Our solar tracker customers keep asking for a slew drive: one closed unit that sits between the post and the panel frame, carries the frame and turns it after the sun. The axis lies level. I expect about 1,200 a year. It needs to turn the frame against 13 kN m. With the power off, wind must not turn it back, and it has to hold a 90 kN m gust. In that gust it also sees 80 kN m of tilting and 40 kN of weight. Play at the frame can be 0.15 degrees at most.

The flanges on both sides exist already. The post has a ring face from 432 to 533 mm with 36 places for M20 bolts on a 466.7 mm circle, and one place may stay empty. The frame has a ring face from 526 to 618 mm with 36 M20 bolts on 584.2 mm. Customers bring their own gearmotor: 300 N m, SAE J744 A two-bolt flange (82.55 pilot, M12 bolts 106.4 apart), 25 mm keyed shaft up to 55 mm long. Post face to frame face can be 160 mm at most, and the unit has to fit in 750 mm wide by 850 mm high. Keep 350 mm open through the middle for cables. The site hoist takes 170 kg. It lives outdoors from -25 to 50 C, needs IP65, and gets grease once a year from an ordinary gun.

We're a machine shop with an iron foundry close by. We have good lathes and mills and a gear hobber, but no machine that generates or grinds special gear forms. Two fitters put the units together, so it has to go together with hand tools and a small press.

The designer's answer:

**What the gust does**

The working torque of 13 kN m is modest. The 90 kN m gust with the power off sizes almost everything. The frame's bolts reach out to a radius of 302 mm, so if the teeth go outside them they work at about 311 mm. The gust then puts 90,000 / 0.311 = 289 kN on the teeth, and normal work puts 42 kN there.

A pinion with a brake is the first candidate. With module 10 teeth 66 mm wide, one tooth would see about 289,000 / (66 x 10 x 0.4) = 1,100 MPa in bending, and the brake would have to work for the life of the tracker. A worm locks by friction and leaves a brake little to do, so I take a worm.

One start on 125 teeth gives 125:1. At mid-depth the worm's radius is 28 mm and its lead angle 5.1 degrees, which locks while friction stays above 0.086. Two starts would double the angle and need about 0.17, which greased steel doesn't give.

A cylindrical worm would share the load badly. The 6 mm working depth at 14.5 degrees gives a line of action of about 6 / sin 14.5 = 24 mm, or about 1.5 tooth pitches. An hourglass worm follows the wheel. Its thread is 94 mm long at a pitch of 15.6 mm, so five or six teeth bear.

We have no machine for hourglass worms, but a lathe can chase the thread in the same holding that turns the blank. I give the thread a level root with 2.1 mm corners for a narrow blade, and lap the flanks after nitriding.

The teeth are stubs, 1.2 modules of working depth, which leaves the worm a core of 47.2 mm. Full-depth teeth of two modules would cut it to 39.2 mm and raise its bending stress by about 75%.

**One row of balls between two bolt circles**

The open middle and the two flanges call for a ring bearing. Two rows would add thickness, so I use one row with pointed-arch grooves. Each ball can touch at four points, and the row takes thrust, radial load and tilt.

The bolt circles set the ball size. With 25 mm balls on a 525.5 mm circle, 6.7 mm of metal remains between each groove and the M20 threads. That takes a hardened case of 4 mm with tough steel behind it. A 30 mm ball would leave about 4 mm, all of it case.

The tooth force also pushes the ring sideways. If the separating force and the weight add up, the radial load in a gust is about 310 kN. The worm will lie 13 mm off the balls' plane, which adds 4 kN m of tilt. I rate the row at 203 kN m of tilt or 640 kN of radial load, each alone, so the gust uses 84/203 + 310/640 = 0.90. With 20 mm balls, 73 would fit, with about 78% of the capacity, and the sum would pass 1.

Both rings are 42CrMo4, turned from rolled rings, with induction-hardened and ground raceways. The balls enter through a 30 mm radial hole in the inner ring. Between two bolts that hole would cut their threads, since half the bolt spacing is only 20 mm, so it takes the bolt place that may stay empty. A pinned plug closes it. Moulded PA6 spacers keep the 60 balls apart.

**Keeping the worm out of the frame's way**

The worm's tube is 110 mm deep at its ends, enough for the bearing seats and the cap screws as drawn. Centred on the gear's width, it would stand 8 mm above the output face. I set the worm 14 mm nearer the post, and the tube stays 6 mm below that face.

The housing joins hub, pan and tube in one sand casting. At 1,200 a year a pattern pays, and a weldment would need long tight seams and stress relief before boring. I choose ductile iron because local overload at the window between pan and tube should make it yield, where grey iron would crack. The tube wall is 15 mm and the floor, which carries the worm's thrust to the hub, is 20 mm. The pan wall only keeps weather out and is about 10 mm. Doubling it would add some 12 kg. A spigot on the hub centres the inner ring, and it is cut in one set-up with the worm's bore, because those two features fix the mesh.

The thrust goes from a worm shoulder through a steep-angle taper roller bearing, a shim, a cap and four M12 x 1.25 screws of grade 12.9. In the gust each screw carries 289 / 4 = 72 kN against a proof load of 89 kN. That leaves out preload and the cap's bending: tightened to less than 72 kN, the screws let the cap lift, so both must be worked out before release. The shims centre the worm and take up the bearings' play. The motor cap carries the SAE flange and a shaft seal. The other cap is blind.

**Getting it together and keeping water out**

The worm goes into a closed tube from its end, so it can't approach the wheel sideways. A wheel hollowed to wrap the worm couldn't then be fitted. I hob plain helical teeth across the full width, and the finished ring is lowered along its own axis, turning with the helix, into the waiting worm.

The order is:
1. Pass the worm into the housing, then fit bearings, shims and caps.
2. On the bench, nest the rings, feed in balls and spacers, fit and pin the plug.
3. Lower the slewing ring into mesh and hold it with four M10 screws from the back. The post's bolts take over in service.
4. Snap two rubber seals into the top plate, then fit it on sealant with one M10 screw. The frame's bolts clamp it later.
5. Fit five grease nipples, grease while turning, and measure play and torque.

The top plate is a turned C45 ring 14 mm thick. Its outer seal runs on the housing's rim, its inner seal on the inner ring's face. O-rings close the hub joint, the plug and both caps. The balls are greased from the bore, the worm and its bearings from under the tube.

**Check against the brief**

- **13 kN m from 300 N m:** to be tested. At a friction of 0.12 the mesh is 41% efficient and needs 13,000 / 125 / 0.41 = 254 N m. At 0.15 it needs about 290, or 296 once the worm's core is 2 mm thicker, so cold grease could use up the margin. Drag in the bearings and seals comes on top and must still be added. If the total passes 300, the grease must be slipperier, with the brake sized for it, or customers asked for a stronger motor.
- **No turning back:** not met yet. Slippery grease near 0.09 leaves little in hand, and vibration can use that up. So before release the worm's blind end must get a spring-applied brake, sized for the lowest friction that a test with vibration shows. It costs a second shaft seal and power to release it.
- **Holding 90 kN m:** not met yet. It is to be tested, and it will leave marks. The worm's bearing sees at least 0.6 x 289 = 173 kN equivalent against a static rating of 144 kN, so it dents slightly. I expect this from about 65 kN m, and its play must be checked after such a storm. A larger bearing doesn't fit the tube's ends as they are, since only 2.75 mm of wall stands between its seat and the cap screws' threads. I estimate up to 780 MPa in the worm's core against a yield of 800 if the teeth share badly, and local yielding at the window's corners. So before release the tube's ends must grow to take an equally steep bearing rated for at least 220 kN, a tenth over 144 x 90 / 65 = 199 kN because the 65 is an estimate, and the worm's core and the iron round the window must thicken until both keep a margin below yield. With 2 mm more the core would see about 780 x (47.2 / 49.2)^3 = 690 MPa. The worm and its tube then lie 1 mm farther out, so the tube's blend into the pan must be drawn anew. A thicker worm is less efficient, so the motor's 300 N m allows little beyond that. If the larger bearings stand farther apart, the core's stress must be worked out again. The model doesn't have these changes yet: it lacks the brake and still has the smaller bearings and tube's ends, the thinner worm core and the thinner iron round the window.
- **Tilt and weight in the gust:** 0.90 of the row's rating by estimate, to be tested. The plug is soft. It lies out of line with the weight, but the tooth force of one wind direction presses the balls there. The raceway dips 0.1 mm there, so the neighbouring balls take more. The 0.90 leaves this out, so their load must be calculated before release.
- **Play:** met when new. The 0.3 mm of backlash, plus 0.04 from the spigot's clearance, is 0.06 degrees at the ring. The limit of 0.15 is 0.81 mm there, which leaves 0.47 mm for tolerances and wear. How many years that lasts is still to be worked out.
- **Flanges and motor:** met, with 35 bolts to the post, 36 to the frame and 59 mm of room for the motor's 55 mm shaft.
- **Room:** met as drawn, at 136.5 mm between faces, 668 wide and 744 high over the grease nipples, but open for the brake and the larger tube's ends. The customer's motor and the brake each start 232 mm from the middle, and farther out with larger bearings, so one longer than 143 mm stands out of the 750 mm. The worm's axis lies 61 mm below the output face, so a brake or a tube's end over 122 mm across would stand past it. A thicker top plate can raise that face by up to 23.5 mm.
- **Open middle:** met, at 410 mm between the two nipples in the bore.
- **Mass:** open. As drawn it is about 154 kg, to be confirmed on the scales. That leaves 16 kg on the hoist for the brake, the larger bearings and the thicker parts together, which must still be added up.
- **IP65 and -25 to 50 C:** to be tested. NBR seals suit the range, and the brake must be a closed one that meets both.
- **Yearly grease:** met with standard M10 x 1 nipples, though the two in the bore are reached only through the open middle, with a hose on the gun.
- **Our machines and two fitters:** met but for one open point: the slewing ring weighs nearly 70 kg and needs a hoist to lower it into mesh, so I must ask whether the fitters have one. Hardening, raceway grinding and moulding are sent out. The chased thread needs measuring on each new set-up.

design.py (build123d, millimetres) builds the pieces and their assembly, and ends with product, the parts list, where each made piece names the folder of its shop programs. Its other words: bodies: what moves as one, the first standing still; joins: how the copies of a body hold; joints: a tree, each at 0 in the pose drawn; couples: gears, screws, belts and cables; order: each copy with the way it comes from, and how far; show: about six seconds of the product at work; stands: false if it is held, hung or bolted down; mounted: what a wall, door or bench holds; part_of: the larger machine; yearly: how many are made in a year; spec: the ratings, loads, sizes and flows of such a product; tools: tool points with their payload.

FILE: design.py
import math

from build123d import *


# Rings and housing are built about their own Z; heights count from the housing's mounting face.
THICKNESS = 136.5
BORE_R = 431.8 / 2
BOLTS, BOLT_THREAD = 36, 40  # M20, ISO 261
OUTPUT_BOLT_R, BOLT_CLEAR_D = 584.2 / 2, 22
FIXED_BOLT_R = 466.7 / 2  # the filling plug takes one of the 36 places
PITCHES = {6: 1, 10: 1.5, 12: 1.75, 20: 2.5}
CLEAR_D, SINK_D, SINK = {10: 11, 12: 13}, {10: 17, 12: 19}, {10: 10.5, 12: 13}  # holes for socket screws
HEAD_D, KEY = {10: 16, 12: 18}, {10: 8, 12: 10}
EDGE, BREAK = 1, 0.5  # chamfers; the break on other cut edges that a hand meets
DRAFT = math.tan(math.radians(1.2))

# Housing
HOUSING_R, RIM_Z, BACK_Z, BACK_ROUND = 334, 129, 28.5, 15
HUB_R, HUB_H, FLOOR, CAST_FILLET = 533 / 2, 54.5, 20, 5  # the floor carries the worm's thrust from the tube to the hub
PAN_R, REGISTER_R = 324, 220  # a spigot on the hub centres the inner ring and so fixes the mesh
CENTRES, WORM_Z = 339.1, 75.5
TUBE_R, TUBE_END, CONE_START, CONE_LONG, BLEND = 53, 207, 130, 30, 8
BOSS_R, LOBE_R, LOBE_ANGLE, LOBE_ROUND = 55, 64, 25, 15
CHAMBER_D, WINDOW_LONG, WINDOW_W = 76, 280, 50
SEAT_DEEP, SEAT_MOUTH, SEAT_LEAD = 72, 90.3, 2
FACING_R, FACING_Y = 346, 264  # reach of the cuts that face the rim and the tube's ends
RETAIN_R, RETAIN_ANGLES, RETAIN_LONG, RETAIN_THREAD = 245, (45, 135, 225, 315), 55, 15

# Slewing ring
RING_W, RACE_R, RING_GAP = 66, 525.5 / 2, 3
GEAR_Z = HUB_H + 2
PLATE_Z = GEAR_Z + RING_W
INNER_R, OUTER_R = RACE_R - RING_GAP / 2, RACE_R + RING_GAP / 2
BALLS, BALL_D, BALL_Z = 60, 25, (HUB_H + PLATE_Z) / 2  # the balls' grade is picked to set the play
ARCH_R, ARCH_OFFSET = 13, 0.34  # pointed arch: four contacts at 45 degrees
SPACER_D, SPACER_W, SPACER_WEB, SPACER_WAIST, SPACER_HOLE, SPACER_LAND = 22, 10, 2.3, 13, 6, 1.5
SPACER_R = RACE_R * math.cos(math.pi / BALLS)  # on the line between two balls
PLUG_D, PLUG_FROM, PLUG_TO, PULLER_THREAD = 29.96, 216, 260.5, 7
DIP, DIP_OFFSET = 0.1, 8  # ground off centre, the raceway dips over the soft plug and runs out 40 to each side
PLUG_HOLE, PLUG_MOUTH, PLUG_MOUTH_R = 30, 34, BORE_R - 0.7  # countersunk for the O-ring
PIN_D, PIN_REAM, PIN_SLIP, PIN_LONG, PIN_HOLE, PIN_THREAD = 10, 9.99, 10.03, 55, 57, 10  # tight in the ring, free in the plug

# Gear and hourglass worm, single start, right hand
TEETH, MODULE, PRESSURE, HELIX, SHIFT, BACKLASH = 125, 5, 14.5, 4.8, -0.2, 0.3  # steep flanks push the worm little aside
PITCH_R = TEETH * MODULE / 2 / math.cos(math.radians(HELIX))
WORKING_DEPTH, TIP_ROOM = 1.2 * MODULE, 0.35 * MODULE  # stub teeth leave the worm a thick core, and its crest clears their root fillets
ROOT_R = PITCH_R + (SHIFT - 1.25) * MODULE
TIP_R = ROOT_R + TIP_ROOM + WORKING_DEPTH
FLANK = math.tan(math.radians(PRESSURE)) / math.cos(math.radians(HELIX))
BASE_R = PITCH_R / math.hypot(1, FLANK)
TWIST = math.degrees(math.tan(math.radians(HELIX)) / PITCH_R)  # a millimetre of width
TOOTH_LEAD = 4  # bevel on the ends that slide into mesh
THREAD_TURNS, THREAD_ROOT, THREAD_ROOM, THREAD_END, THREAD_R = 8, 2.1, 1.4, 47, 35
EASE, EASE_FROM = 0.15, 37  # the flanks fall back toward the thread's ends
NECK_R, NECK_FROM, NECK_TO, NECK_ROUND, SHAFT_R, SHAFT_FROM = 28, 57, 62, 5, 32, 85
JOURNAL_D, JOURNAL_END, RELIEF_W, RELIEF = 44.48, 165.5, 3, 0.4
NOSE_D, NOSE_END, NOSE_LEAD, NOSE_TIP_D = 40, 215, 4, 36.8
SOCKET_D, SOCKET_DEEP, KEY_W, KEY_TO, CHIP_D, CHIP_W = 25.05, 42, 8.06, 15.8, 33, 6  # slides on a motor shaft 25 k6; keyway DIN 6885, D10

# Top plate and ring seals
PLATE_R = 309
PLATE_SCREW_ANGLE, PLATE_SCREW_LONG = 95, 20
RECESS_R, RECESS_DEEP, RING_SPIGOT, SPIGOT_PLAY = 274, 4.5, 4, 0.15
GROOVE_Z, INNER_GROOVE_Z, GROOVE_W, GROOVE_DEEP, FOOT = 128, 123, 4, 4, 3
DOVETAIL = 0.2  # slope of the grooves' walls, which lock the seals' feet in
LIP_R, INNER_LIP_R = 329.5, 251
FOOT_PRESS, LIP_PRESS = 0.4, 1  # drawn into what they press: the feet are squeezed 15% in their grooves, the lips bend

# O-rings as bore and cord, squeezed 20 to 25%
CAP_ORING, HUB_ORING, PLUG_ORING = (85, 2.5), (510, 3), (27, 2)
CAP_ORING_Z, HUB_ORING_DEEP, PLUG_ORING_R = -4.5, 2.4, 223
GLAND = 1.36  # a groove's width, in cords

# Caps, along their own Z from the tube's end
CAP_T, CAP_SCREW_ANGLE, CAP_SCREW_LONG, CAP_PITCH, CAP_THREAD = 25, 28, 35, 1.25, 26
FLANGE_R, PILOT_D, PILOT_DEEP, THROAT_D = 106.4 / 2, 82.6, 10, 52  # motor flange SAE J744 A: pilot 82.55, 2 x M12 at 106.4
SPIGOT_D, SPIGOT_LONG, CAGE_D, CAGE_ROOM, GREASE_PORT = 88.8, 40, 68, 17, 6  # hollow for the bearing's cage and its grease
SEAL_OD, SEAL_W, SEAL_ROOM, SEAL_DEEP, SEAL_MOUTH, SEAL_LEAD = 62, 7, 34, 42.5, 62.8, 1.1
SHIM_OD, SHIM_T = 88.5, 1  # picked from 0.5 to 1.5 to centre the worm and take up the bearings' play; one size is drawn
BEARING_BORE, BEARING_OD, BEARING_T, CONE_W, CUP_W = 44.45, 88.9, 30.16, 29.37, 23.02  # steep-angle, HM803149 / HM803110
CUP_ANGLE, ROLLER_LEAN, ROLLERS, ROLLER_LONG, APEX, ROLLER_AT = 20, 17.5, 19, 20, -91.5, 109.6
CUP_BACK = TUBE_END - SPIGOT_LONG - SHIM_T
SHOULDER = CUP_BACK - BEARING_T

# Grease nipples DIN 71412 A, M10x1
NIPPLE_H, NIPPLE_THREAD, NIPPLE_SPOT, GREASE_WAY = 10.5, 8, 19, 4
END_NIPPLE = 179  # behind the bearing, so that its grease passes through the rollers
TUBE_NIPPLES = ((-END_NIPPLE, 60), (0, 52), (END_NIPPLE, 60))  # along the tube, seat from its axis
RACE_NIPPLES, RACE_NIPPLE_R = (155, 335), BORE_R - 0.1  # taper threads straight into the bore

WORM = Pos(0, -CENTRES, WORM_Z) * Rot(0, 90, 0)  # Z along the worm, Y toward the gear
ENDS = [Rot(0, 0, 0), Rot(0, 180, 0)]
BOLT_ANGLES = [360 * k / BOLTS for k in range(BOLTS)]
LOBES = (90, 270)
CAP_SCREW_ANGLES = [side + way * CAP_SCREW_ANGLE for side in LOBES for way in (-1, 1)]
UP, DOWN = (Align.CENTER, Align.CENTER, Align.MIN), (Align.CENTER, Align.CENTER, Align.MAX)


def polar(r, angle):
    return r * math.cos(math.radians(angle)), r * math.sin(math.radians(angle))


def circle_of(r, angles, z, flip=False):
    return [Pos(*polar(r, a), z) * Rot(180 * flip, 0, 0) for a in angles]


TUBE_SEATS = [WORM * Pos(0, -seat, along) * Rot(90, 0, 0) for along, seat in TUBE_NIPPLES]
RACE_SEATS = [Rot(0, 0, a) * Pos(RACE_NIPPLE_R, 0, BALL_Z) * Rot(0, -90, 0) for a in RACE_NIPPLES]
PLUG_SEAT = Pos(PLUG_MOUTH_R, 0, BALL_Z) * Rot(0, -90, 0)
GREASE_SEATS = [Rot(0, 0, a) * Pos(SPIGOT_D / 2, 0, END_NIPPLE - TUBE_END) * Rot(0, 90, 0) for a in LOBES]  # two, so that a cap fits either way up
CAP_SCREWS = [WORM * end * place for end in ENDS for place in circle_of(FLANGE_R, CAP_SCREW_ANGLES, TUBE_END)]


def drill(d, deep):
    Cylinder(d / 2, deep, align=DOWN, mode=Mode.SUBTRACT)


def tap(d, deep, pitch=None):
    """A blind thread, drilled three pitches deeper."""
    pitch = pitch or PITCHES[d]
    drill(d, deep)
    drill(d - pitch, deep + 3 * pitch)


def counterbore(d, deep):
    drill(CLEAR_D[d], deep)
    drill(SINK_D[d], SINK[d])
    break_mouth(SINK_D[d])


def lead_in(d, mouth, deep):
    Cone(d / 2, mouth / 2, deep, align=DOWN, mode=Mode.SUBTRACT)


def break_mouth(d):
    lead_in(d, d + 2 * BREAK, BREAK)


def groove(corners):
    add(turned(corners), mode=Mode.SUBTRACT)


def gland(bore, cord, z):
    """Corners of an O-ring's groove round a spigot."""
    return [(bore / 2 + out, z + way * GLAND * cord / 2) for out, way in ((0, -1), (cord, -1), (cord, 1), (0, 1))]


def hub_gland():
    bore, cord = HUB_ORING
    return [((bore + cord + way * GLAND * cord) / 2, HUB_H + up * HUB_ORING_DEEP) for way, up in ((-1, -1), (1, -1), (1, 1), (-1, 1))]


def seal_groove(r, z, way):
    """A dovetail that opens outward (1) or inward (-1)."""
    wall = [(-GROOVE_DEEP, DOVETAIL * FOOT), (-FOOT, DOVETAIL * FOOT), (0, 0), (EDGE, 0)]
    return [(r + way * out, z - flare) for out, flare in wall] + [(r + way * out, z + GROOVE_W + flare) for out, flare in wall[::-1]]


def turned(points):
    with BuildPart() as part:
        with BuildSketch(Plane.XZ):
            Polygon(*points, align=None)
        revolve(axis=Axis.Z)
    return part.part


def lobed():
    """The outline of the caps and of the tube's ends."""
    with BuildSketch() as outline:
        with BuildLine():
            side = CenterArc((0, 0), BOSS_R, -LOBE_ANGLE, 2 * LOBE_ANGLE)
            upper = PolarLine(side @ 1, LOBE_R, 90 + LOBE_ANGLE) @ 1
            lower = PolarLine(side @ 0, LOBE_R, -90 - LOBE_ANGLE) @ 1
            Polyline(upper, (0, upper.Y), (0, lower.Y), lower)
        make_face()
        mirror(about=Plane.YZ)
        Circle(LOBE_R, mode=Mode.INTERSECT)
        fillet(outline.vertices().filter_by(lambda v: abs(v.Y) > BOSS_R / 2), LOBE_ROUND)
    return outline.sketch


def housing_body():
    """The casting's outside, long at the rim and at the tube's ends; it parts through the worm's axis."""
    long, high = TUBE_END + CONE_LONG, RIM_Z + CONE_LONG
    with BuildPart() as tube:
        extrude(lobed(), amount=long, both=True)
        half = [(TUBE_R, CONE_START), (LOBE_R + 1, CONE_START + CONE_LONG + 2), (LOBE_R + 1, long), (0, long)]
        add(turned([(r, -z) for r, z in half[::-1]] + half), rotation=(0, 0, -90), mode=Mode.INTERSECT)
    with BuildPart() as body:
        with BuildSketch(Plane.YZ) as section:
            Polygon((0, BACK_Z), (HOUSING_R - (WORM_Z - BACK_Z) * DRAFT, BACK_Z), (HOUSING_R, WORM_Z), (HOUSING_R - (high - WORM_Z) * DRAFT, high), (0, high), align=None)
            fillet(section.vertices().group_by(Axis.Y)[0].sort_by(Axis.X)[-1], BACK_ROUND)
        ring = revolve(axis=Axis.Z)
        add(WORM * tube.part)
        fillet(new_edges(ring, WORM * tube.part, combined=body.part), BLEND)
        with BuildSketch(Plane.YZ) as hub:
            Polygon((0, -CAST_FILLET), (HUB_R - CAST_FILLET * DRAFT, -CAST_FILLET), (HUB_R + BACK_Z * DRAFT, BACK_Z), (HUB_R + 2 * CAST_FILLET, BACK_Z), (0, WORM_Z), align=None)
            fillet(hub.vertices().group_by(Axis.Y)[1].sort_by(Axis.X)[0], CAST_FILLET)
        revolve(axis=Axis.Z)
    return body.part


def housing_room(stock=0):
    """The gear's pan, the worm's chamber and the window between them, with stock left on the hub."""
    floor, high = BACK_Z + FLOOR, RIM_Z + CONE_LONG
    with BuildPart() as room:
        with BuildSketch(Plane.YZ) as section:
            Polygon((0, HUB_H + stock), (HUB_R - stock * DRAFT, HUB_H + stock), (HUB_R + (HUB_H - floor) * DRAFT, floor), (PAN_R - (RIM_Z - floor) * DRAFT, floor),
                    (PAN_R + (high - RIM_Z) * DRAFT, high), (0, high), align=None)
            fillet(section.vertices().group_by(Axis.Y)[0], CAST_FILLET)
        revolve(axis=Axis.Z)
        with BuildSketch(Plane.XZ.offset(CENTRES)):
            with Locations((0, WORM_Z)):
                SlotOverall(WINDOW_LONG, WINDOW_W)
        extrude(amount=-LOBE_R)
        with Locations(WORM):
            Cylinder(CHAMBER_D / 2, 2 * TUBE_END)
    return room.part


def housing_breaks():
    """A vee tool's cuts at both ends of the bore, round the mounting face and round the rim, where it runs on through the tube's blend."""
    rim_r, past_skin = HOUSING_R - (RIM_Z - WORM_Z) * DRAFT, 0.1
    tips = [(BORE_R, 0, -1), (BORE_R, HUB_H + RING_SPIGOT, 1), (HUB_R + past_skin, 0, -1), (rim_r + past_skin, RIM_Z, 1)]
    return [[(r, z - up * BREAK), (r + 2 * BREAK, z + up * BREAK), (r - 2 * BREAK, z + up * BREAK)] for r, z, up in tips]


def make_housing():
    with BuildPart() as housing:
        add(housing_body())
        with Locations((0, 0, RIM_Z)):
            Cylinder(FACING_R, THICKNESS, align=UP, mode=Mode.SUBTRACT)
        drill(2 * FACING_R, HUB_H)
        with Locations(*[(way * (TUBE_END + LOBE_R), -FACING_Y, WORM_Z) for way in (-1, 1)]):
            Box(2 * LOBE_R, 3 * LOBE_R, 2 * LOBE_R, align=(Align.CENTER, Align.MAX, Align.CENTER), mode=Mode.SUBTRACT)
        add(housing_room(), mode=Mode.SUBTRACT)
        with Locations((0, 0, HUB_H)):
            Cylinder(REGISTER_R - SPIGOT_PLAY / 2, RING_SPIGOT, align=UP)
        Hole(BORE_R)
        for corners in housing_breaks():
            groove(corners)
        with Locations(*[WORM * end * Pos(0, 0, TUBE_END) for end in ENDS]):
            drill(BEARING_OD, SEAT_DEEP)
            lead_in(BEARING_OD, SEAT_MOUTH, SEAT_LEAD)
        with Locations(*CAP_SCREWS):
            tap(12, CAP_THREAD, CAP_PITCH)
        with Locations(*circle_of(FIXED_BOLT_R, BOLT_ANGLES[1:], 0, flip=True)):
            drill(BOLT_CLEAR_D, HUB_H)
            break_mouth(BOLT_CLEAR_D)
        with Locations(*circle_of(RETAIN_R, RETAIN_ANGLES, 0, flip=True)):
            counterbore(10, HUB_H)
        with Locations(*TUBE_SEATS):
            Cylinder(NIPPLE_SPOT / 2, NIPPLE_H, align=UP, mode=Mode.SUBTRACT)
            drill(10, NIPPLE_THREAD)
            drill(9, LOBE_R / 2)
    return housing.part


def raceway(way):
    """A pointed arch that opens outward (1) or inward (-1)."""
    with BuildSketch() as arch:
        for side, mode in ((1, Mode.ADD), (-1, Mode.INTERSECT)):
            with Locations((RACE_R + way * ARCH_OFFSET, BALL_Z + side * ARCH_OFFSET)):
                Circle(ARCH_R, mode=mode)
    return arch.sketch


def race_dip():
    """The sweep of the wheel that relieves ring and plug together."""
    with BuildPart() as dip:
        with BuildSketch(Plane.YZ):
            with Locations((DIP_OFFSET - DIP, 0)):
                add(raceway(1))
        revolve(axis=Axis.Z)
    return Pos(-DIP_OFFSET, 0) * dip.part


def make_inner_ring():
    with BuildPart() as ring:
        with BuildSketch(Plane.YZ) as section:
            with Locations((BORE_R, HUB_H)):
                Rectangle(INNER_R - BORE_R, RING_W, align=Align.MIN)
                Rectangle(REGISTER_R - BORE_R, RECESS_DEEP, align=Align.MIN, mode=Mode.SUBTRACT)
            corners = section.vertices().group_by(Axis.Y)
            chamfer(corners[0] + corners[-1], EDGE)
            chamfer(section.vertices().group_by(Axis.X)[0].sort_by(Axis.Y)[0], BREAK)
            add(raceway(1), mode=Mode.SUBTRACT)
        revolve(axis=Axis.Z)
        add(race_dip(), mode=Mode.SUBTRACT)
        groove(hub_gland())
        with Locations(*circle_of(FIXED_BOLT_R, BOLT_ANGLES[1:], HUB_H, flip=True)):
            tap(20, BOLT_THREAD)
        with Locations(*circle_of(RETAIN_R, RETAIN_ANGLES, HUB_H, flip=True)):
            tap(10, RETAIN_THREAD)
        with Locations(Pos(OUTER_R, 0, BALL_Z) * Rot(0, 90, 0)):
            drill(PLUG_HOLE, RING_W)
        with Locations(PLUG_SEAT):
            lead_in(PLUG_HOLE, PLUG_MOUTH, (PLUG_MOUTH - PLUG_HOLE) / 2)
        with Locations(*circle_of(FIXED_BOLT_R, [0], HUB_H, flip=True)):
            drill(PIN_REAM, PIN_HOLE)
        with Locations(*RACE_SEATS):
            Cylinder(5, EDGE, align=UP, mode=Mode.SUBTRACT)
            tap(10, NIPPLE_THREAD, 1)
            drill(GREASE_WAY, RACE_R - RACE_NIPPLE_R)
    return ring.part


def half_tooth(r, backlash=BACKLASH):
    """Degrees from the middle of a gear tooth to its flank."""
    involute = lambda r: math.sqrt((r / BASE_R) ** 2 - 1) - math.acos(BASE_R / r)
    return 90 / TEETH + math.degrees(involute(PITCH_R) - involute(r) + (SHIFT * MODULE * FLANK - backlash / 2) / PITCH_R)


def make_gear_ring():
    rise, fall = [[polar(r, way * half_tooth(r)) for r in (ROOT_R, (ROOT_R + TIP_R) / 2, TIP_R)] for way in (-1, 1)]
    with BuildLine() as tooth:
        ThreePointArc(*rise)
        RadiusArc(rise[2], fall[2], -TIP_R)
        ThreePointArc(*fall)
        RadiusArc(fall[0], polar(ROOT_R, 360 / TEETH - half_tooth(ROOT_R)), -ROOT_R)
    first = TWIST * (GEAR_Z - WORM_Z) - 90  # a tooth stands in the worm's throat
    wheel = Face(Wire([place * edge for place in PolarLocations(0, TEETH, first) for edge in tooth.edges()]))
    with BuildPart() as ring:
        add(Solid.extrude_linear_with_rotation(Pos(0, 0, GEAR_Z) * wheel, (0, 0, GEAR_Z), (0, 0, RING_W), TWIST * RING_W))
        with BuildSketch(Plane.YZ):
            Polygon((0, GEAR_Z), (OUTER_R, GEAR_Z), (OUTER_R, PLATE_Z - RECESS_DEEP), (RECESS_R, PLATE_Z - RECESS_DEEP), (RECESS_R, PLATE_Z), (0, PLATE_Z), align=None)
            Polygon((ROOT_R + EDGE, GEAR_Z), (TIP_R + EDGE, GEAR_Z), (TIP_R + EDGE, GEAR_Z + TOOTH_LEAD), align=None)
            add(raceway(-1))
        revolve(axis=Axis.Z, mode=Mode.SUBTRACT)
        with Locations(*circle_of(OUTPUT_BOLT_R, BOLT_ANGLES, PLATE_Z)):
            tap(20, BOLT_THREAD)
        with Locations(*circle_of(OUTPUT_BOLT_R, [PLATE_SCREW_ANGLE], PLATE_Z)):
            tap(10, PLATE_SCREW_LONG)
    return ring.part


def make_top_plate():
    spigot = RECESS_R - SPIGOT_PLAY / 2
    with BuildPart() as plate:
        with BuildSketch(Plane.YZ) as section:
            Polygon((RACE_R, PLATE_Z - RING_SPIGOT), (spigot, PLATE_Z - RING_SPIGOT), (spigot, PLATE_Z), (PLATE_R, PLATE_Z), (PLATE_R, THICKNESS), (RACE_R, THICKNESS), align=None)
            corners = section.vertices().group_by(Axis.Y)
            chamfer(corners[0] + corners[-1], EDGE)
        revolve(axis=Axis.Z)
        groove(seal_groove(PLATE_R, GROOVE_Z, 1))
        groove(seal_groove(RACE_R, INNER_GROOVE_Z, -1))
        with Locations(*circle_of(OUTPUT_BOLT_R, BOLT_ANGLES, THICKNESS)):
            drill(BOLT_CLEAR_D, THICKNESS - PLATE_Z)
            break_mouth(BOLT_CLEAR_D)
        with Locations(*circle_of(OUTPUT_BOLT_R, [PLATE_SCREW_ANGLE], THICKNESS)):
            counterbore(10, THICKNESS - PLATE_Z)
    return plate.part


def seal_section(r, z, top, lip_r, land):
    """Underside, then top of a ring seal: a dovetailed foot in the groove at r and z, and a lip on the face at the height land."""
    way, reach, flare = math.copysign(1, lip_r - r), abs(lip_r - r), DOVETAIL * (FOOT - EDGE)
    tip, low, high = land - LIP_PRESS, z - FOOT_PRESS, z + GROOVE_W + FOOT_PRESS
    under = [(-FOOT, low - flare + EDGE), (EDGE - FOOT, low - flare), (0, low), (2, low), (3.5, top - 3), (reach - 1.5, tip), (reach, tip)]
    over = [(reach - 0.5, land + 2), (5, top), (0, top), (0, high), (EDGE - FOOT, high + flare), (-FOOT, high + flare - EDGE)]
    return [[(r + way * out, up) for out, up in side] for side in (under, over)]


def outer_seal_section():
    """From the top plate to the housing's rim."""
    return seal_section(PLATE_R, GROOVE_Z, THICKNESS - EDGE, LIP_R, RIM_Z)


def inner_seal_section():
    """From the top plate's bore to the inner ring's face, where water runs off it."""
    return seal_section(RACE_R, INNER_GROOVE_Z, INNER_GROOVE_Z + GROOVE_W + EDGE, INNER_LIP_R, HUB_H + RING_W)


def make_outer_seal():
    return turned(sum(outer_seal_section(), []))


def make_inner_seal():
    return turned(sum(inner_seal_section(), []))


def make_filling_plug():
    """Along its own Z, which counts from the ring's axis; X is the pin's way."""
    with BuildPart() as plug:
        with Locations((0, 0, PLUG_FROM)):
            Cylinder(PLUG_D / 2, PLUG_TO - PLUG_FROM, align=UP)
        chamfer(plug.edges().group_by(Axis.Z)[0], EDGE)
        add(Rot(0, -90, 0) * Pos(0, 0, -BALL_Z) * race_dip(), mode=Mode.SUBTRACT)
        groove(gland(*PLUG_ORING, PLUG_ORING_R))
        with Locations(Pos(PLUG_D / 2, 0, FIXED_BOLT_R) * Rot(0, 90, 0)):
            drill(PIN_SLIP, PLUG_D)
        with Locations(Pos(0, 0, PLUG_FROM) * Rot(180, 0, 0)):
            tap(6, PULLER_THREAD)
    return plug.part


def make_spacer():
    r, z = SPACER_D / 2, SPACER_W / 2
    with BuildPart() as spacer:
        with BuildSketch(Plane.XZ):
            Polygon((SPACER_HOLE / 2, 0), (SPACER_WAIST / 2, 0), (r, z - SPACER_LAND), (r, z), (SPACER_HOLE / 2, z), align=None)
            with Locations((0, (SPACER_WEB + BALL_D) / 2)):
                Circle(BALL_D / 2, mode=Mode.SUBTRACT)
            mirror(about=Plane.XZ)
        revolve(axis=Axis.Z)
    return spacer.part


def worm_section():
    """Half the turned blank: radius along X, the axis along Y."""
    r = JOURNAL_D / 2
    side = [(THREAD_R, THREAD_END), (NECK_R, NECK_FROM), (NECK_R, NECK_TO), (SHAFT_R, SHAFT_FROM), (SHAFT_R, SHOULDER), (r - RELIEF, SHOULDER),
            (r - RELIEF, SHOULDER + RELIEF_W), (r, SHOULDER + RELIEF_W), (r, JOURNAL_END - EDGE), (r - EDGE, JOURNAL_END)]
    nose = [(NOSE_D / 2, JOURNAL_END), (NOSE_D / 2, NOSE_END - NOSE_LEAD), (NOSE_TIP_D / 2, NOSE_END), (0, NOSE_END)]
    with BuildSketch() as section:
        Polygon((0, -JOURNAL_END), *[(x, -z) for x, z in side[::-1]], *side, *nose, align=None)
        fillet(section.vertices().filter_by(lambda v: abs(v.X - NECK_R) < 0.01), NECK_ROUND)
        with Locations((CENTRES, 0)):
            Circle(TIP_R - WORKING_DEPTH, mode=Mode.SUBTRACT)
    return section.sketch


def flank_point(turn, way, r):
    """Where the worm's flank lies, r from the gear's axis: on the envelope of the helical tooth, so that the two touch along a line."""
    angle = turn / TEETH + way * half_tooth(r, 0)
    inward, z = polar(r, angle)

    def bite(swing):
        y, across = polar(CENTRES - inward, swing)
        off = math.degrees(math.atan2(z, CENTRES - y)) - (turn - swing) / TEETH - TWIST * across
        return half_tooth(math.hypot(z, CENTRES - y), 0) - way * off

    ease = EASE * (max(abs(z) - EASE_FROM, 0) / (THREAD_END - EASE_FROM)) ** 2
    y, along = polar(r, angle + way * (max(map(bite, range(-45, 46))) + math.degrees(ease / r)))
    return CENTRES - y, along


def thread_gap(turn):
    """The room of one gear tooth, so many degrees of the worm from its throat; the root is level, as a grooving blade leaves it."""
    radii = (ROOT_R, TIP_R - WORKING_DEPTH / 2, TIP_R + 3 * THREAD_ROOM)
    root = min(flank_point(turn, way, TIP_R + THREAD_ROOM)[0] for way in (-1, 1))
    near, far = [[flank_point(turn, way, r) for r in radii] for way in (-1, 1)]
    with BuildSketch(Plane.YZ) as gap:
        with BuildLine():
            ThreePointArc(*near)
            Line(near[2], far[2])
            ThreePointArc(*far[::-1])
            Line(far[0], near[0])
        make_face()
        Rectangle(2 * root, 2 * SHAFT_FROM, mode=Mode.SUBTRACT)
        fillet(gap.vertices().sort_by(Axis.X)[:2], THREAD_ROOT)
    return gap.sketch.face().rotate(Axis.Z, turn)


def make_worm():
    with BuildPart() as worm:
        revolve(Plane.YZ * worm_section().face(), Axis.Z)
        for start in range(-180 * THREAD_TURNS, 180 * THREAD_TURNS, 360):
            loft([thread_gap(start + turn) for turn in range(0, 361, 15)], mode=Mode.SUBTRACT)
        with Locations((0, 0, NOSE_END)):
            drill(SOCKET_D, SOCKET_DEEP)
            Box(KEY_TO, KEY_W, SOCKET_DEEP, align=(Align.MIN, Align.CENTER, Align.MAX), mode=Mode.SUBTRACT)
        with Locations((0, 0, NOSE_END - SOCKET_DEEP + CHIP_W)):
            drill(CHIP_D, CHIP_W)
    return worm.part


def make_end_cap():
    """Blind, with two threads that jack it off."""
    with BuildPart() as cap:
        extrude(lobed(), amount=CAP_T)
        Cylinder(SPIGOT_D / 2, SPIGOT_LONG, align=DOWN)
        rims = cap.edges().group_by(Axis.Z)
        chamfer(rims[0] + rims[-1], BREAK)
        groove(gland(*CAP_ORING, CAP_ORING_Z))
        with Locations(Pos(0, 0, -SPIGOT_LONG) * Rot(180, 0, 0)):
            drill(CAGE_D, CAGE_ROOM)
        with Locations(*GREASE_SEATS):
            drill(GREASE_PORT, SPIGOT_D - CAGE_D)
        with Locations(*circle_of(FLANGE_R, CAP_SCREW_ANGLES, CAP_T)):
            counterbore(12, CAP_T)
        with Locations(*circle_of(FLANGE_R, LOBES, CAP_T)):
            drill(12, CAP_T)
            break_mouth(12)
    return cap.part


def make_motor_cap():
    with BuildPart() as cap:
        add(make_end_cap())
        with Locations((0, 0, CAP_T)):
            drill(PILOT_D, PILOT_DEEP)
            break_mouth(PILOT_D)
        with Locations((0, 0, CAP_T - PILOT_DEEP)):
            drill(THROAT_D, CAP_T)
            break_mouth(THROAT_D)
        with Locations((0, 0, SEAL_DEEP - SPIGOT_LONG)):
            drill(SEAL_OD, SEAL_DEEP)
        with Locations((0, 0, SEAL_ROOM - SPIGOT_LONG)):
            drill(CAGE_D, SEAL_ROOM)
        with Locations(Pos(0, 0, SEAL_ROOM - SPIGOT_LONG) * Rot(180, 0, 0)):
            lead_in(SEAL_OD, SEAL_MOUTH, SEAL_LEAD)
    return cap.part


def make_shim():
    with BuildPart() as shim:
        Cylinder(SHIM_OD / 2, SHIM_T, align=UP)
        Hole(CAGE_D / 2)
    return shim.part


# Bought parts

def make_bearing_cup():
    race = lambda z: (z - APEX) * math.tan(math.radians(CUP_ANGLE)) + 0.02
    return turned([(race(0), 0), (BEARING_OD / 2 - EDGE, 0), (BEARING_OD / 2, EDGE), (BEARING_OD / 2, CUP_W), (race(CUP_W), CUP_W)])


def make_bearing_cone():
    """With its rollers, but without the cage"""
    taper = math.tan(math.radians(CUP_ANGLE - ROLLER_LEAN))
    race = lambda z: (z - APEX) * math.tan(math.radians(2 * ROLLER_LEAN - CUP_ANGLE)) + 0.1
    r, front, low, high = BEARING_BORE / 2, BEARING_T - CONE_W, BEARING_T - 0.87 * CONE_W, BEARING_T - 0.19 * CONE_W
    with BuildPart() as cone:
        add(turned([(r, front), (race(low) + 1, front), (race(low) + 1, low), (race(low), low), (race(high), high), (race(high) + 3, high), (race(high) + 3, BEARING_T),
                    (r + EDGE, BEARING_T), (r, BEARING_T - EDGE)]))
        with Locations(*[Rot(0, 0, 360 * k / ROLLERS) * Pos(0, 0, APEX) * Rot(0, ROLLER_LEAN, 0) * Pos(0, 0, ROLLER_AT) for k in range(ROLLERS)]):
            Cone((ROLLER_AT - ROLLER_LONG / 2) * taper, (ROLLER_AT + ROLLER_LONG / 2) * taper, ROLLER_LONG)
    return cone.part


def make_shaft_seal():
    r, out, w = NOSE_D / 2, SEAL_OD / 2, SEAL_W
    return turned([(out - 0.8, 0), (out, 0.7), (out, w - 0.7), (out - 0.8, w), (out - 3, w), (out - 3, 2), (r + 2.1, 2), (r + 2.5, w - 0.4), (r + 1.6, w - 0.4),
                   (r, 5), (r + 1.4, 2), (r, 0.7), (r, 0.3), (r + 1.5, 0)])


def make_grease_nipple():
    with BuildPart() as nipple:
        with BuildSketch():
            RegularPolygon(5.5, 6, major_radius=False, rotation=30)
        extrude(amount=3)
        add(turned([(0, -5.5), (4.4, -5.5), (5, -4.9), (5, 0), (3, 0), (3, 3), (2.45, 4.4), (2.45, 5.8), (3.25, 6.8), (3.25, 7.9), (1.6, NIPPLE_H), (0, NIPPLE_H)]))
        with Locations((0, 0, 3)):
            drill(2.5, 8.5)
    return nipple.part


def make_screw(d, long):
    r, head = d / 2, HEAD_D[d] / 2
    with BuildPart() as screw:
        add(turned([(0, -long), (r - 0.6, -long), (r, 0.6 - long), (r, 0), (head, 0), (head, 0.9 * d), (head - 0.09 * d, d), (0, d)]))
        with BuildSketch(Plane.XY.offset(d)):
            RegularPolygon(KEY[d] / 2, 6, major_radius=False)
        extrude(amount=-0.55 * d, mode=Mode.SUBTRACT)
    return screw.part


def make_o_ring(bore, cord):
    return Torus((bore + cord) / 2, cord / 2)


def make_plug_pin():
    r = PIN_D / 2
    with BuildPart() as pin:
        add(turned([(0, 0), (r - 0.6, 0), (r, 1.2), (r, PIN_LONG - 3), (r - 0.8, PIN_LONG), (0, PIN_LONG)]))
        with Locations(Rot(180, 0, 0)):
            tap(6, PIN_THREAD)
    return pin.part


AXIS_H = CENTRES + TUBE_NIPPLES[0][1] + NIPPLE_H
RING = Pos(0, THICKNESS, AXIS_H) * Rot(90, 0, 0)
TUBE = RING * WORM
ROW = sorted((180 * k / BALLS for k in range(1 - BALLS, BALLS + 1)), key=abs, reverse=True)  # degrees from the plug, in the order of filling
BALL_ANGLES = [a for a in ROW if a % (360 / BALLS) == 0]
SPACER_ANGLES = [a for a in ROW if a not in BALL_ANGLES]

if __name__ == "__main__":
    ball, spacer, nipple, shim, o_ring = Sphere(BALL_D / 2), make_spacer(), make_grease_nipple(), make_shim(), make_o_ring(*CAP_ORING)
    cup, cone, cap_screw, retaining_screw = make_bearing_cup(), make_bearing_cone(), make_screw(12, CAP_SCREW_LONG), make_screw(10, RETAIN_LONG)
    right, left = [TUBE * end * Pos(0, 0, TUBE_END) for end in ENDS]
    bearings = [TUBE * end * Pos(0, 0, CUP_BACK) * Rot(180, 0, 0) for end in ENDS]
    assembly = Compound(children=[
        RING * make_housing(),  # Housing-1
        RING * make_inner_ring(),  # Inner ring-1
        RING * make_gear_ring(),  # Gear ring-1
        RING * make_top_plate(),  # Top plate-1
        RING * make_outer_seal(),  # Outer seal-1
        RING * make_inner_seal(),  # Inner seal-1
        *[RING * place * ball for place in circle_of(RACE_R, BALL_ANGLES, BALL_Z)],  # Ball
        *[RING * Rot(0, 0, a) * Pos(SPACER_R, 0, BALL_Z) * Rot(90, 0, 0) * spacer for a in SPACER_ANGLES],  # Spacer
        RING * Pos(0, 0, BALL_Z) * Rot(0, 90, 0) * make_filling_plug(),  # Filling plug-1
        RING * Pos(PLUG_ORING_R, 0, BALL_Z) * Rot(0, 90, 0) * make_o_ring(*PLUG_ORING),  # Plug O-ring-1
        RING * Pos(0, 0, HUB_H + HUB_ORING_DEEP / 2) * make_o_ring(*HUB_ORING),  # Hub O-ring-1
        RING * Pos(FIXED_BOLT_R, 0, HUB_H + 0.5) * make_plug_pin(),  # Plug pin-1
        TUBE * make_worm(),  # Worm-1
        *[place * cup for place in bearings],  # Bearing cup
        *[place * cone for place in bearings],  # Bearing cone
        *[end * Pos(0, 0, -SPIGOT_LONG - SHIM_T) * shim for end in (right, left)],  # Shim
        right * make_motor_cap(),  # Motor cap-1
        left * make_end_cap(),  # End cap-1
        *[end * Pos(0, 0, CAP_ORING_Z) * o_ring for end in (right, left)],  # O-ring
        right * Pos(0, 0, SEAL_DEEP - SPIGOT_LONG) * Rot(180, 0, 0) * make_shaft_seal(),  # Shaft seal-1
        *[RING * place * Pos(0, 0, CAP_T - SINK[12]) * cap_screw for place in CAP_SCREWS],  # Cap screw
        *[RING * place * retaining_screw for place in circle_of(RETAIN_R, RETAIN_ANGLES, SINK[10], flip=True)],  # Retaining screw
        RING * Pos(*polar(OUTPUT_BOLT_R, PLATE_SCREW_ANGLE), THICKNESS - SINK[10]) * make_screw(10, PLATE_SCREW_LONG),  # Plate screw-1
        *[RING * seat * nipple for seat in TUBE_SEATS + RACE_SEATS],  # Grease nipple
    ])

CENTRE, WORM_AT = [0, THICKNESS - BALL_Z, AXIS_H], [0, THICKNESS - WORM_Z, AXIS_H - CENTRES]
FRONT, BACK, RIGHT, LEFT = [0, -1, 0], [0, 1, 0], [1, 0, 0], [-1, 0, 0]
BLACK, BEARING = "#262626 paint", f"taper roller bearing HM803149 / HM803110, {BEARING_BORE} x {BEARING_OD} x {BEARING_T}"


def copies(name, first, last):
    return [f"{name}-{k}" for k in range(first, last + 1)]


def put(names, way, travel, **more):
    return {"put": names, "from": way, "travel": travel, **more}


def fed(angle):
    """In through the filling hole, then along the race."""
    name, angles = ("Ball", BALL_ANGLES) if angle in BALL_ANGLES else ("Spacer", SPACER_ANGLES)
    return put([f"{name}-{angles.index(angle) + 1}"], LEFT, 70, turn={"at": CENTRE, "axis": BACK, "angle": angle})


product = {
    "name": "Enclosed worm slew drive, size 21",
    "yearly": 1200,
    "part_of": "solar tracker",
    "stands": False,
    "mounted": ["Housing-1"],
    "pieces": {
        "Housing": {"folder": "housing", "material": "ductile iron", "finish": "#1c55b4 paint"},
        "Inner ring": {"folder": "inner_ring", "material": "alloy steel 42CrMo4", "finish": BLACK},
        "Gear ring": {"folder": "gear_ring", "material": "alloy steel 42CrMo4", "finish": "blackened steel"},
        "Top plate": {"folder": "top_plate", "material": "steel C45", "finish": BLACK},
        "Outer seal": {"folder": "outer_seal", "material": "rubber NBR", "finish": "black rubber"},
        "Inner seal": {"folder": "inner_seal", "material": "rubber NBR", "finish": "black rubber"},
        "Spacer": {"folder": "spacer", "material": "PA6", "finish": "white plastic"},
        "Filling plug": {"folder": "filling_plug", "material": "alloy steel 42CrMo4", "finish": BLACK},
        "Worm": {"folder": "worm", "material": "nitriding steel 31CrMoV9", "finish": "blackened steel"},
        "Motor cap": {"folder": "motor_cap", "material": "alloy steel 42CrMo4", "finish": BLACK},
        "End cap": {"folder": "end_cap", "material": "alloy steel 42CrMo4", "finish": BLACK},
        "Shim": {"folder": "shim", "material": "spring steel", "finish": "steel"},
        "Ball": {"bought": f"BALL {BALL_D}"},
        "Plug pin": {"bought": f"pull dowel {PIN_D} m6 x {PIN_LONG}, hardened, ISO 8735", "material": "steel", "finish": "ground steel", "grams": 31,
                     "threads": [{"male": False, "d": 6, "pitch": PITCHES[6], "from": [0, 0, 0], "to": [0, 0, PIN_THREAD]}]},
        "Bearing cup": {"bought": BEARING, "material": "bearing steel 100Cr6", "finish": "ground steel", "grams": 290},
        "Bearing cone": {"bought": BEARING, "material": "bearing steel 100Cr6", "finish": "ground steel", "grams": 550},
        "O-ring": {"bought": "ORING {}x{}".format(*CAP_ORING), "material": "rubber NBR"},
        "Hub O-ring": {"bought": "ORING {}x{}".format(*HUB_ORING), "material": "rubber NBR"},
        "Plug O-ring": {"bought": "ORING {}x{}".format(*PLUG_ORING), "material": "rubber NBR"},
        "Shaft seal": {"bought": "rotary shaft seal 40 x 62 x 7, type AS, nbr", "material": "rubber", "finish": "black rubber", "grams": 27},
        "Cap screw": {"bought": f"socket head cap screw, fine thread M12x{CAP_PITCH}, {CAP_SCREW_LONG} long, ISO 12474, 12.9", "material": "steel", "finish": "black zinc flake steel", "grams": 48,
                      "threads": [{"male": True, "d": 12, "pitch": CAP_PITCH, "from": [0, 0, 0], "to": [0, 0, -CAP_SCREW_LONG]}]},  # all socket screws are set with thread locker
        "Retaining screw": {"bought": f"ISO4762 M10x{RETAIN_LONG}", "finish": "zinc steel"},
        "Plate screw": {"bought": f"ISO4762 M10x{PLATE_SCREW_LONG}", "finish": "zinc steel"},
        "Grease nipple": {"bought": "grease nipple M10x1, DIN 71412 A, straight", "material": "zinc steel", "finish": "zinc steel", "grams": 6.1,
                          "threads": [{"male": True, "d": 10, "pitch": 1, "from": [0, 0, -5.5], "to": [0, 0, 0]}]},
    },
    "bodies": {
        "housing": ["Housing-1"],
        "worm": ["Worm-1", "Bearing cone-1", "Bearing cone-2"],
        "output": ["Gear ring-1", "Top plate-1", "Plate screw-1", "Outer seal-1", "Inner seal-1"],
    },
    "joins": [["Bearing cone-1", "Worm-1", "press"], ["Bearing cone-2", "Worm-1", "press"], ["Shaft seal-1", "Motor cap-1", "press"],
              ["Plug pin-1", "Inner ring-1", "press"], ["Outer seal-1", "Top plate-1", "snap"], ["Inner seal-1", "Top plate-1", "snap"],
              ["Top plate-1", "Gear ring-1", "glue"]],  # flange sealant, which shuts the bolt holes off from the teeth and carries no load
    "joints": [
        {"name": "input", "type": "hinge", "on": "housing", "moves": "worm", "at": WORM_AT, "axis": RIGHT},
        {"name": "slew", "type": "hinge", "on": "housing", "moves": "output", "at": CENTRE, "axis": BACK},
    ],
    "couples": [{"follows": "slew", "drive": "input", "ratio": 1 / TEETH, "between": ["Gear ring-1", "Worm-1"]}],
    "order": [
        {"put": ["Housing-1"]},
        put(["Worm-1"], RIGHT, 430),
        put(["Bearing cup-1", "Bearing cone-1"], RIGHT, 90),  # each cone is pressed on first and its cup slid in after it
        put(["Bearing cup-2", "Bearing cone-2"], LEFT, 90),
        put(["Shim-1"], RIGHT, 60),
        put(["Shim-2"], LEFT, 60),
        {"group": "motor cap", "steps": [{"put": ["Motor cap-1"]}, put(["Shaft seal-1"], LEFT, 50), put(["O-ring-1"], LEFT, 50)]},
        put(["@motor cap"], RIGHT, 60),
        {"group": "end cap", "steps": [{"put": ["End cap-1"]}, put(["O-ring-2"], RIGHT, 50)]},
        put(["@end cap"], LEFT, 60),
        put(copies("Cap screw", 1, 4), RIGHT, 50),
        put(copies("Cap screw", 5, 8), LEFT, 50),
        {"group": "slewing ring", "steps": [
            {"put": ["Inner ring-1"]},
            put(["Gear ring-1"], FRONT, 70),
            *[fed(angle) for angle in ROW[:-1]],
            put([f"Ball-{BALLS}"], LEFT, 70, aside={f"Spacer-{BALLS - 1}": [0, 0, -5], f"Spacer-{BALLS}": [0, 0, 5]}),  # the whole row closes up for the last ball
            {"group": "plug", "steps": [{"put": ["Filling plug-1"]}, put(["Plug O-ring-1"], LEFT, 25)]},
            put(["@plug"], LEFT, 60),
            put(["Plug pin-1"], BACK, 60),
            put(["Hub O-ring-1"], BACK, 20)]},
        put(["@slewing ring"], FRONT, 80, at=CENTRE, lead=360 / TWIST),
        put(copies("Retaining screw", 1, 4), BACK, 70),
        {"group": "top plate", "steps": [{"put": ["Top plate-1"]}, put(["Outer seal-1"], FRONT, 20), put(["Inner seal-1"], FRONT, 25)]},
        put(["@top plate"], FRONT, 30),
        put(["Plate screw-1"], FRONT, 40),
        put(copies("Grease nipple", 1, 3), [0, 0, -1], 20),
        *[put([f"Grease nipple-{4 + k}"], [polar(-1, a)[0], 0, polar(-1, a)[1]], 20) for k, a in enumerate(RACE_NIPPLES)],
    ],
    "show": [{"move": {"input": 360 * 20}, "seconds": 4, "steady": True}, {"move": {"input": 360 * 10}, "seconds": 2, "steady": True}],
    "spec": {
        "size": [2 * HOUSING_R, THICKNESS, AXIS_H + HOUSING_R], "grams": 154000, "ip": 65,
        "mates": [["Top plate-1", "PCD 584.2"], ["Housing-1", "PCD 466.7"], ["Motor cap-1", "holes 106.4"]],  # the M20 threads lie in the rings behind the first two
        "swap": {"pull": FRONT, "grip": "Top plate-1", "release": "bolts", "live": False, "tools": True},  # it hangs on eye bolts that pass through the plate into the gear ring
        "work": [{"drive": "input", "by": "motor", "out": "slew", "travel": 360 / TEETH, "newtons": 15e6, "rated": 300e3}],
        "loads": [{"joint": "slew", "newton_metres": 15000}, {"joint": "slew", "newton_metres": 105800},
                  {"on": "Gear ring-1", "newtons": 1598e3, "way": BACK}, {"on": "Gear ring-1", "newtons": 640e3, "way": [0, 0, -1]},  # static ratings, each alone, through the bolts
                  {"on": "Gear ring-1", "newtons": 203e3, "way": BACK, "at": [0, 0, AXIS_H + 1000]}],  # the tilting moment, 203 kN m, as a force on an arm
    },
}
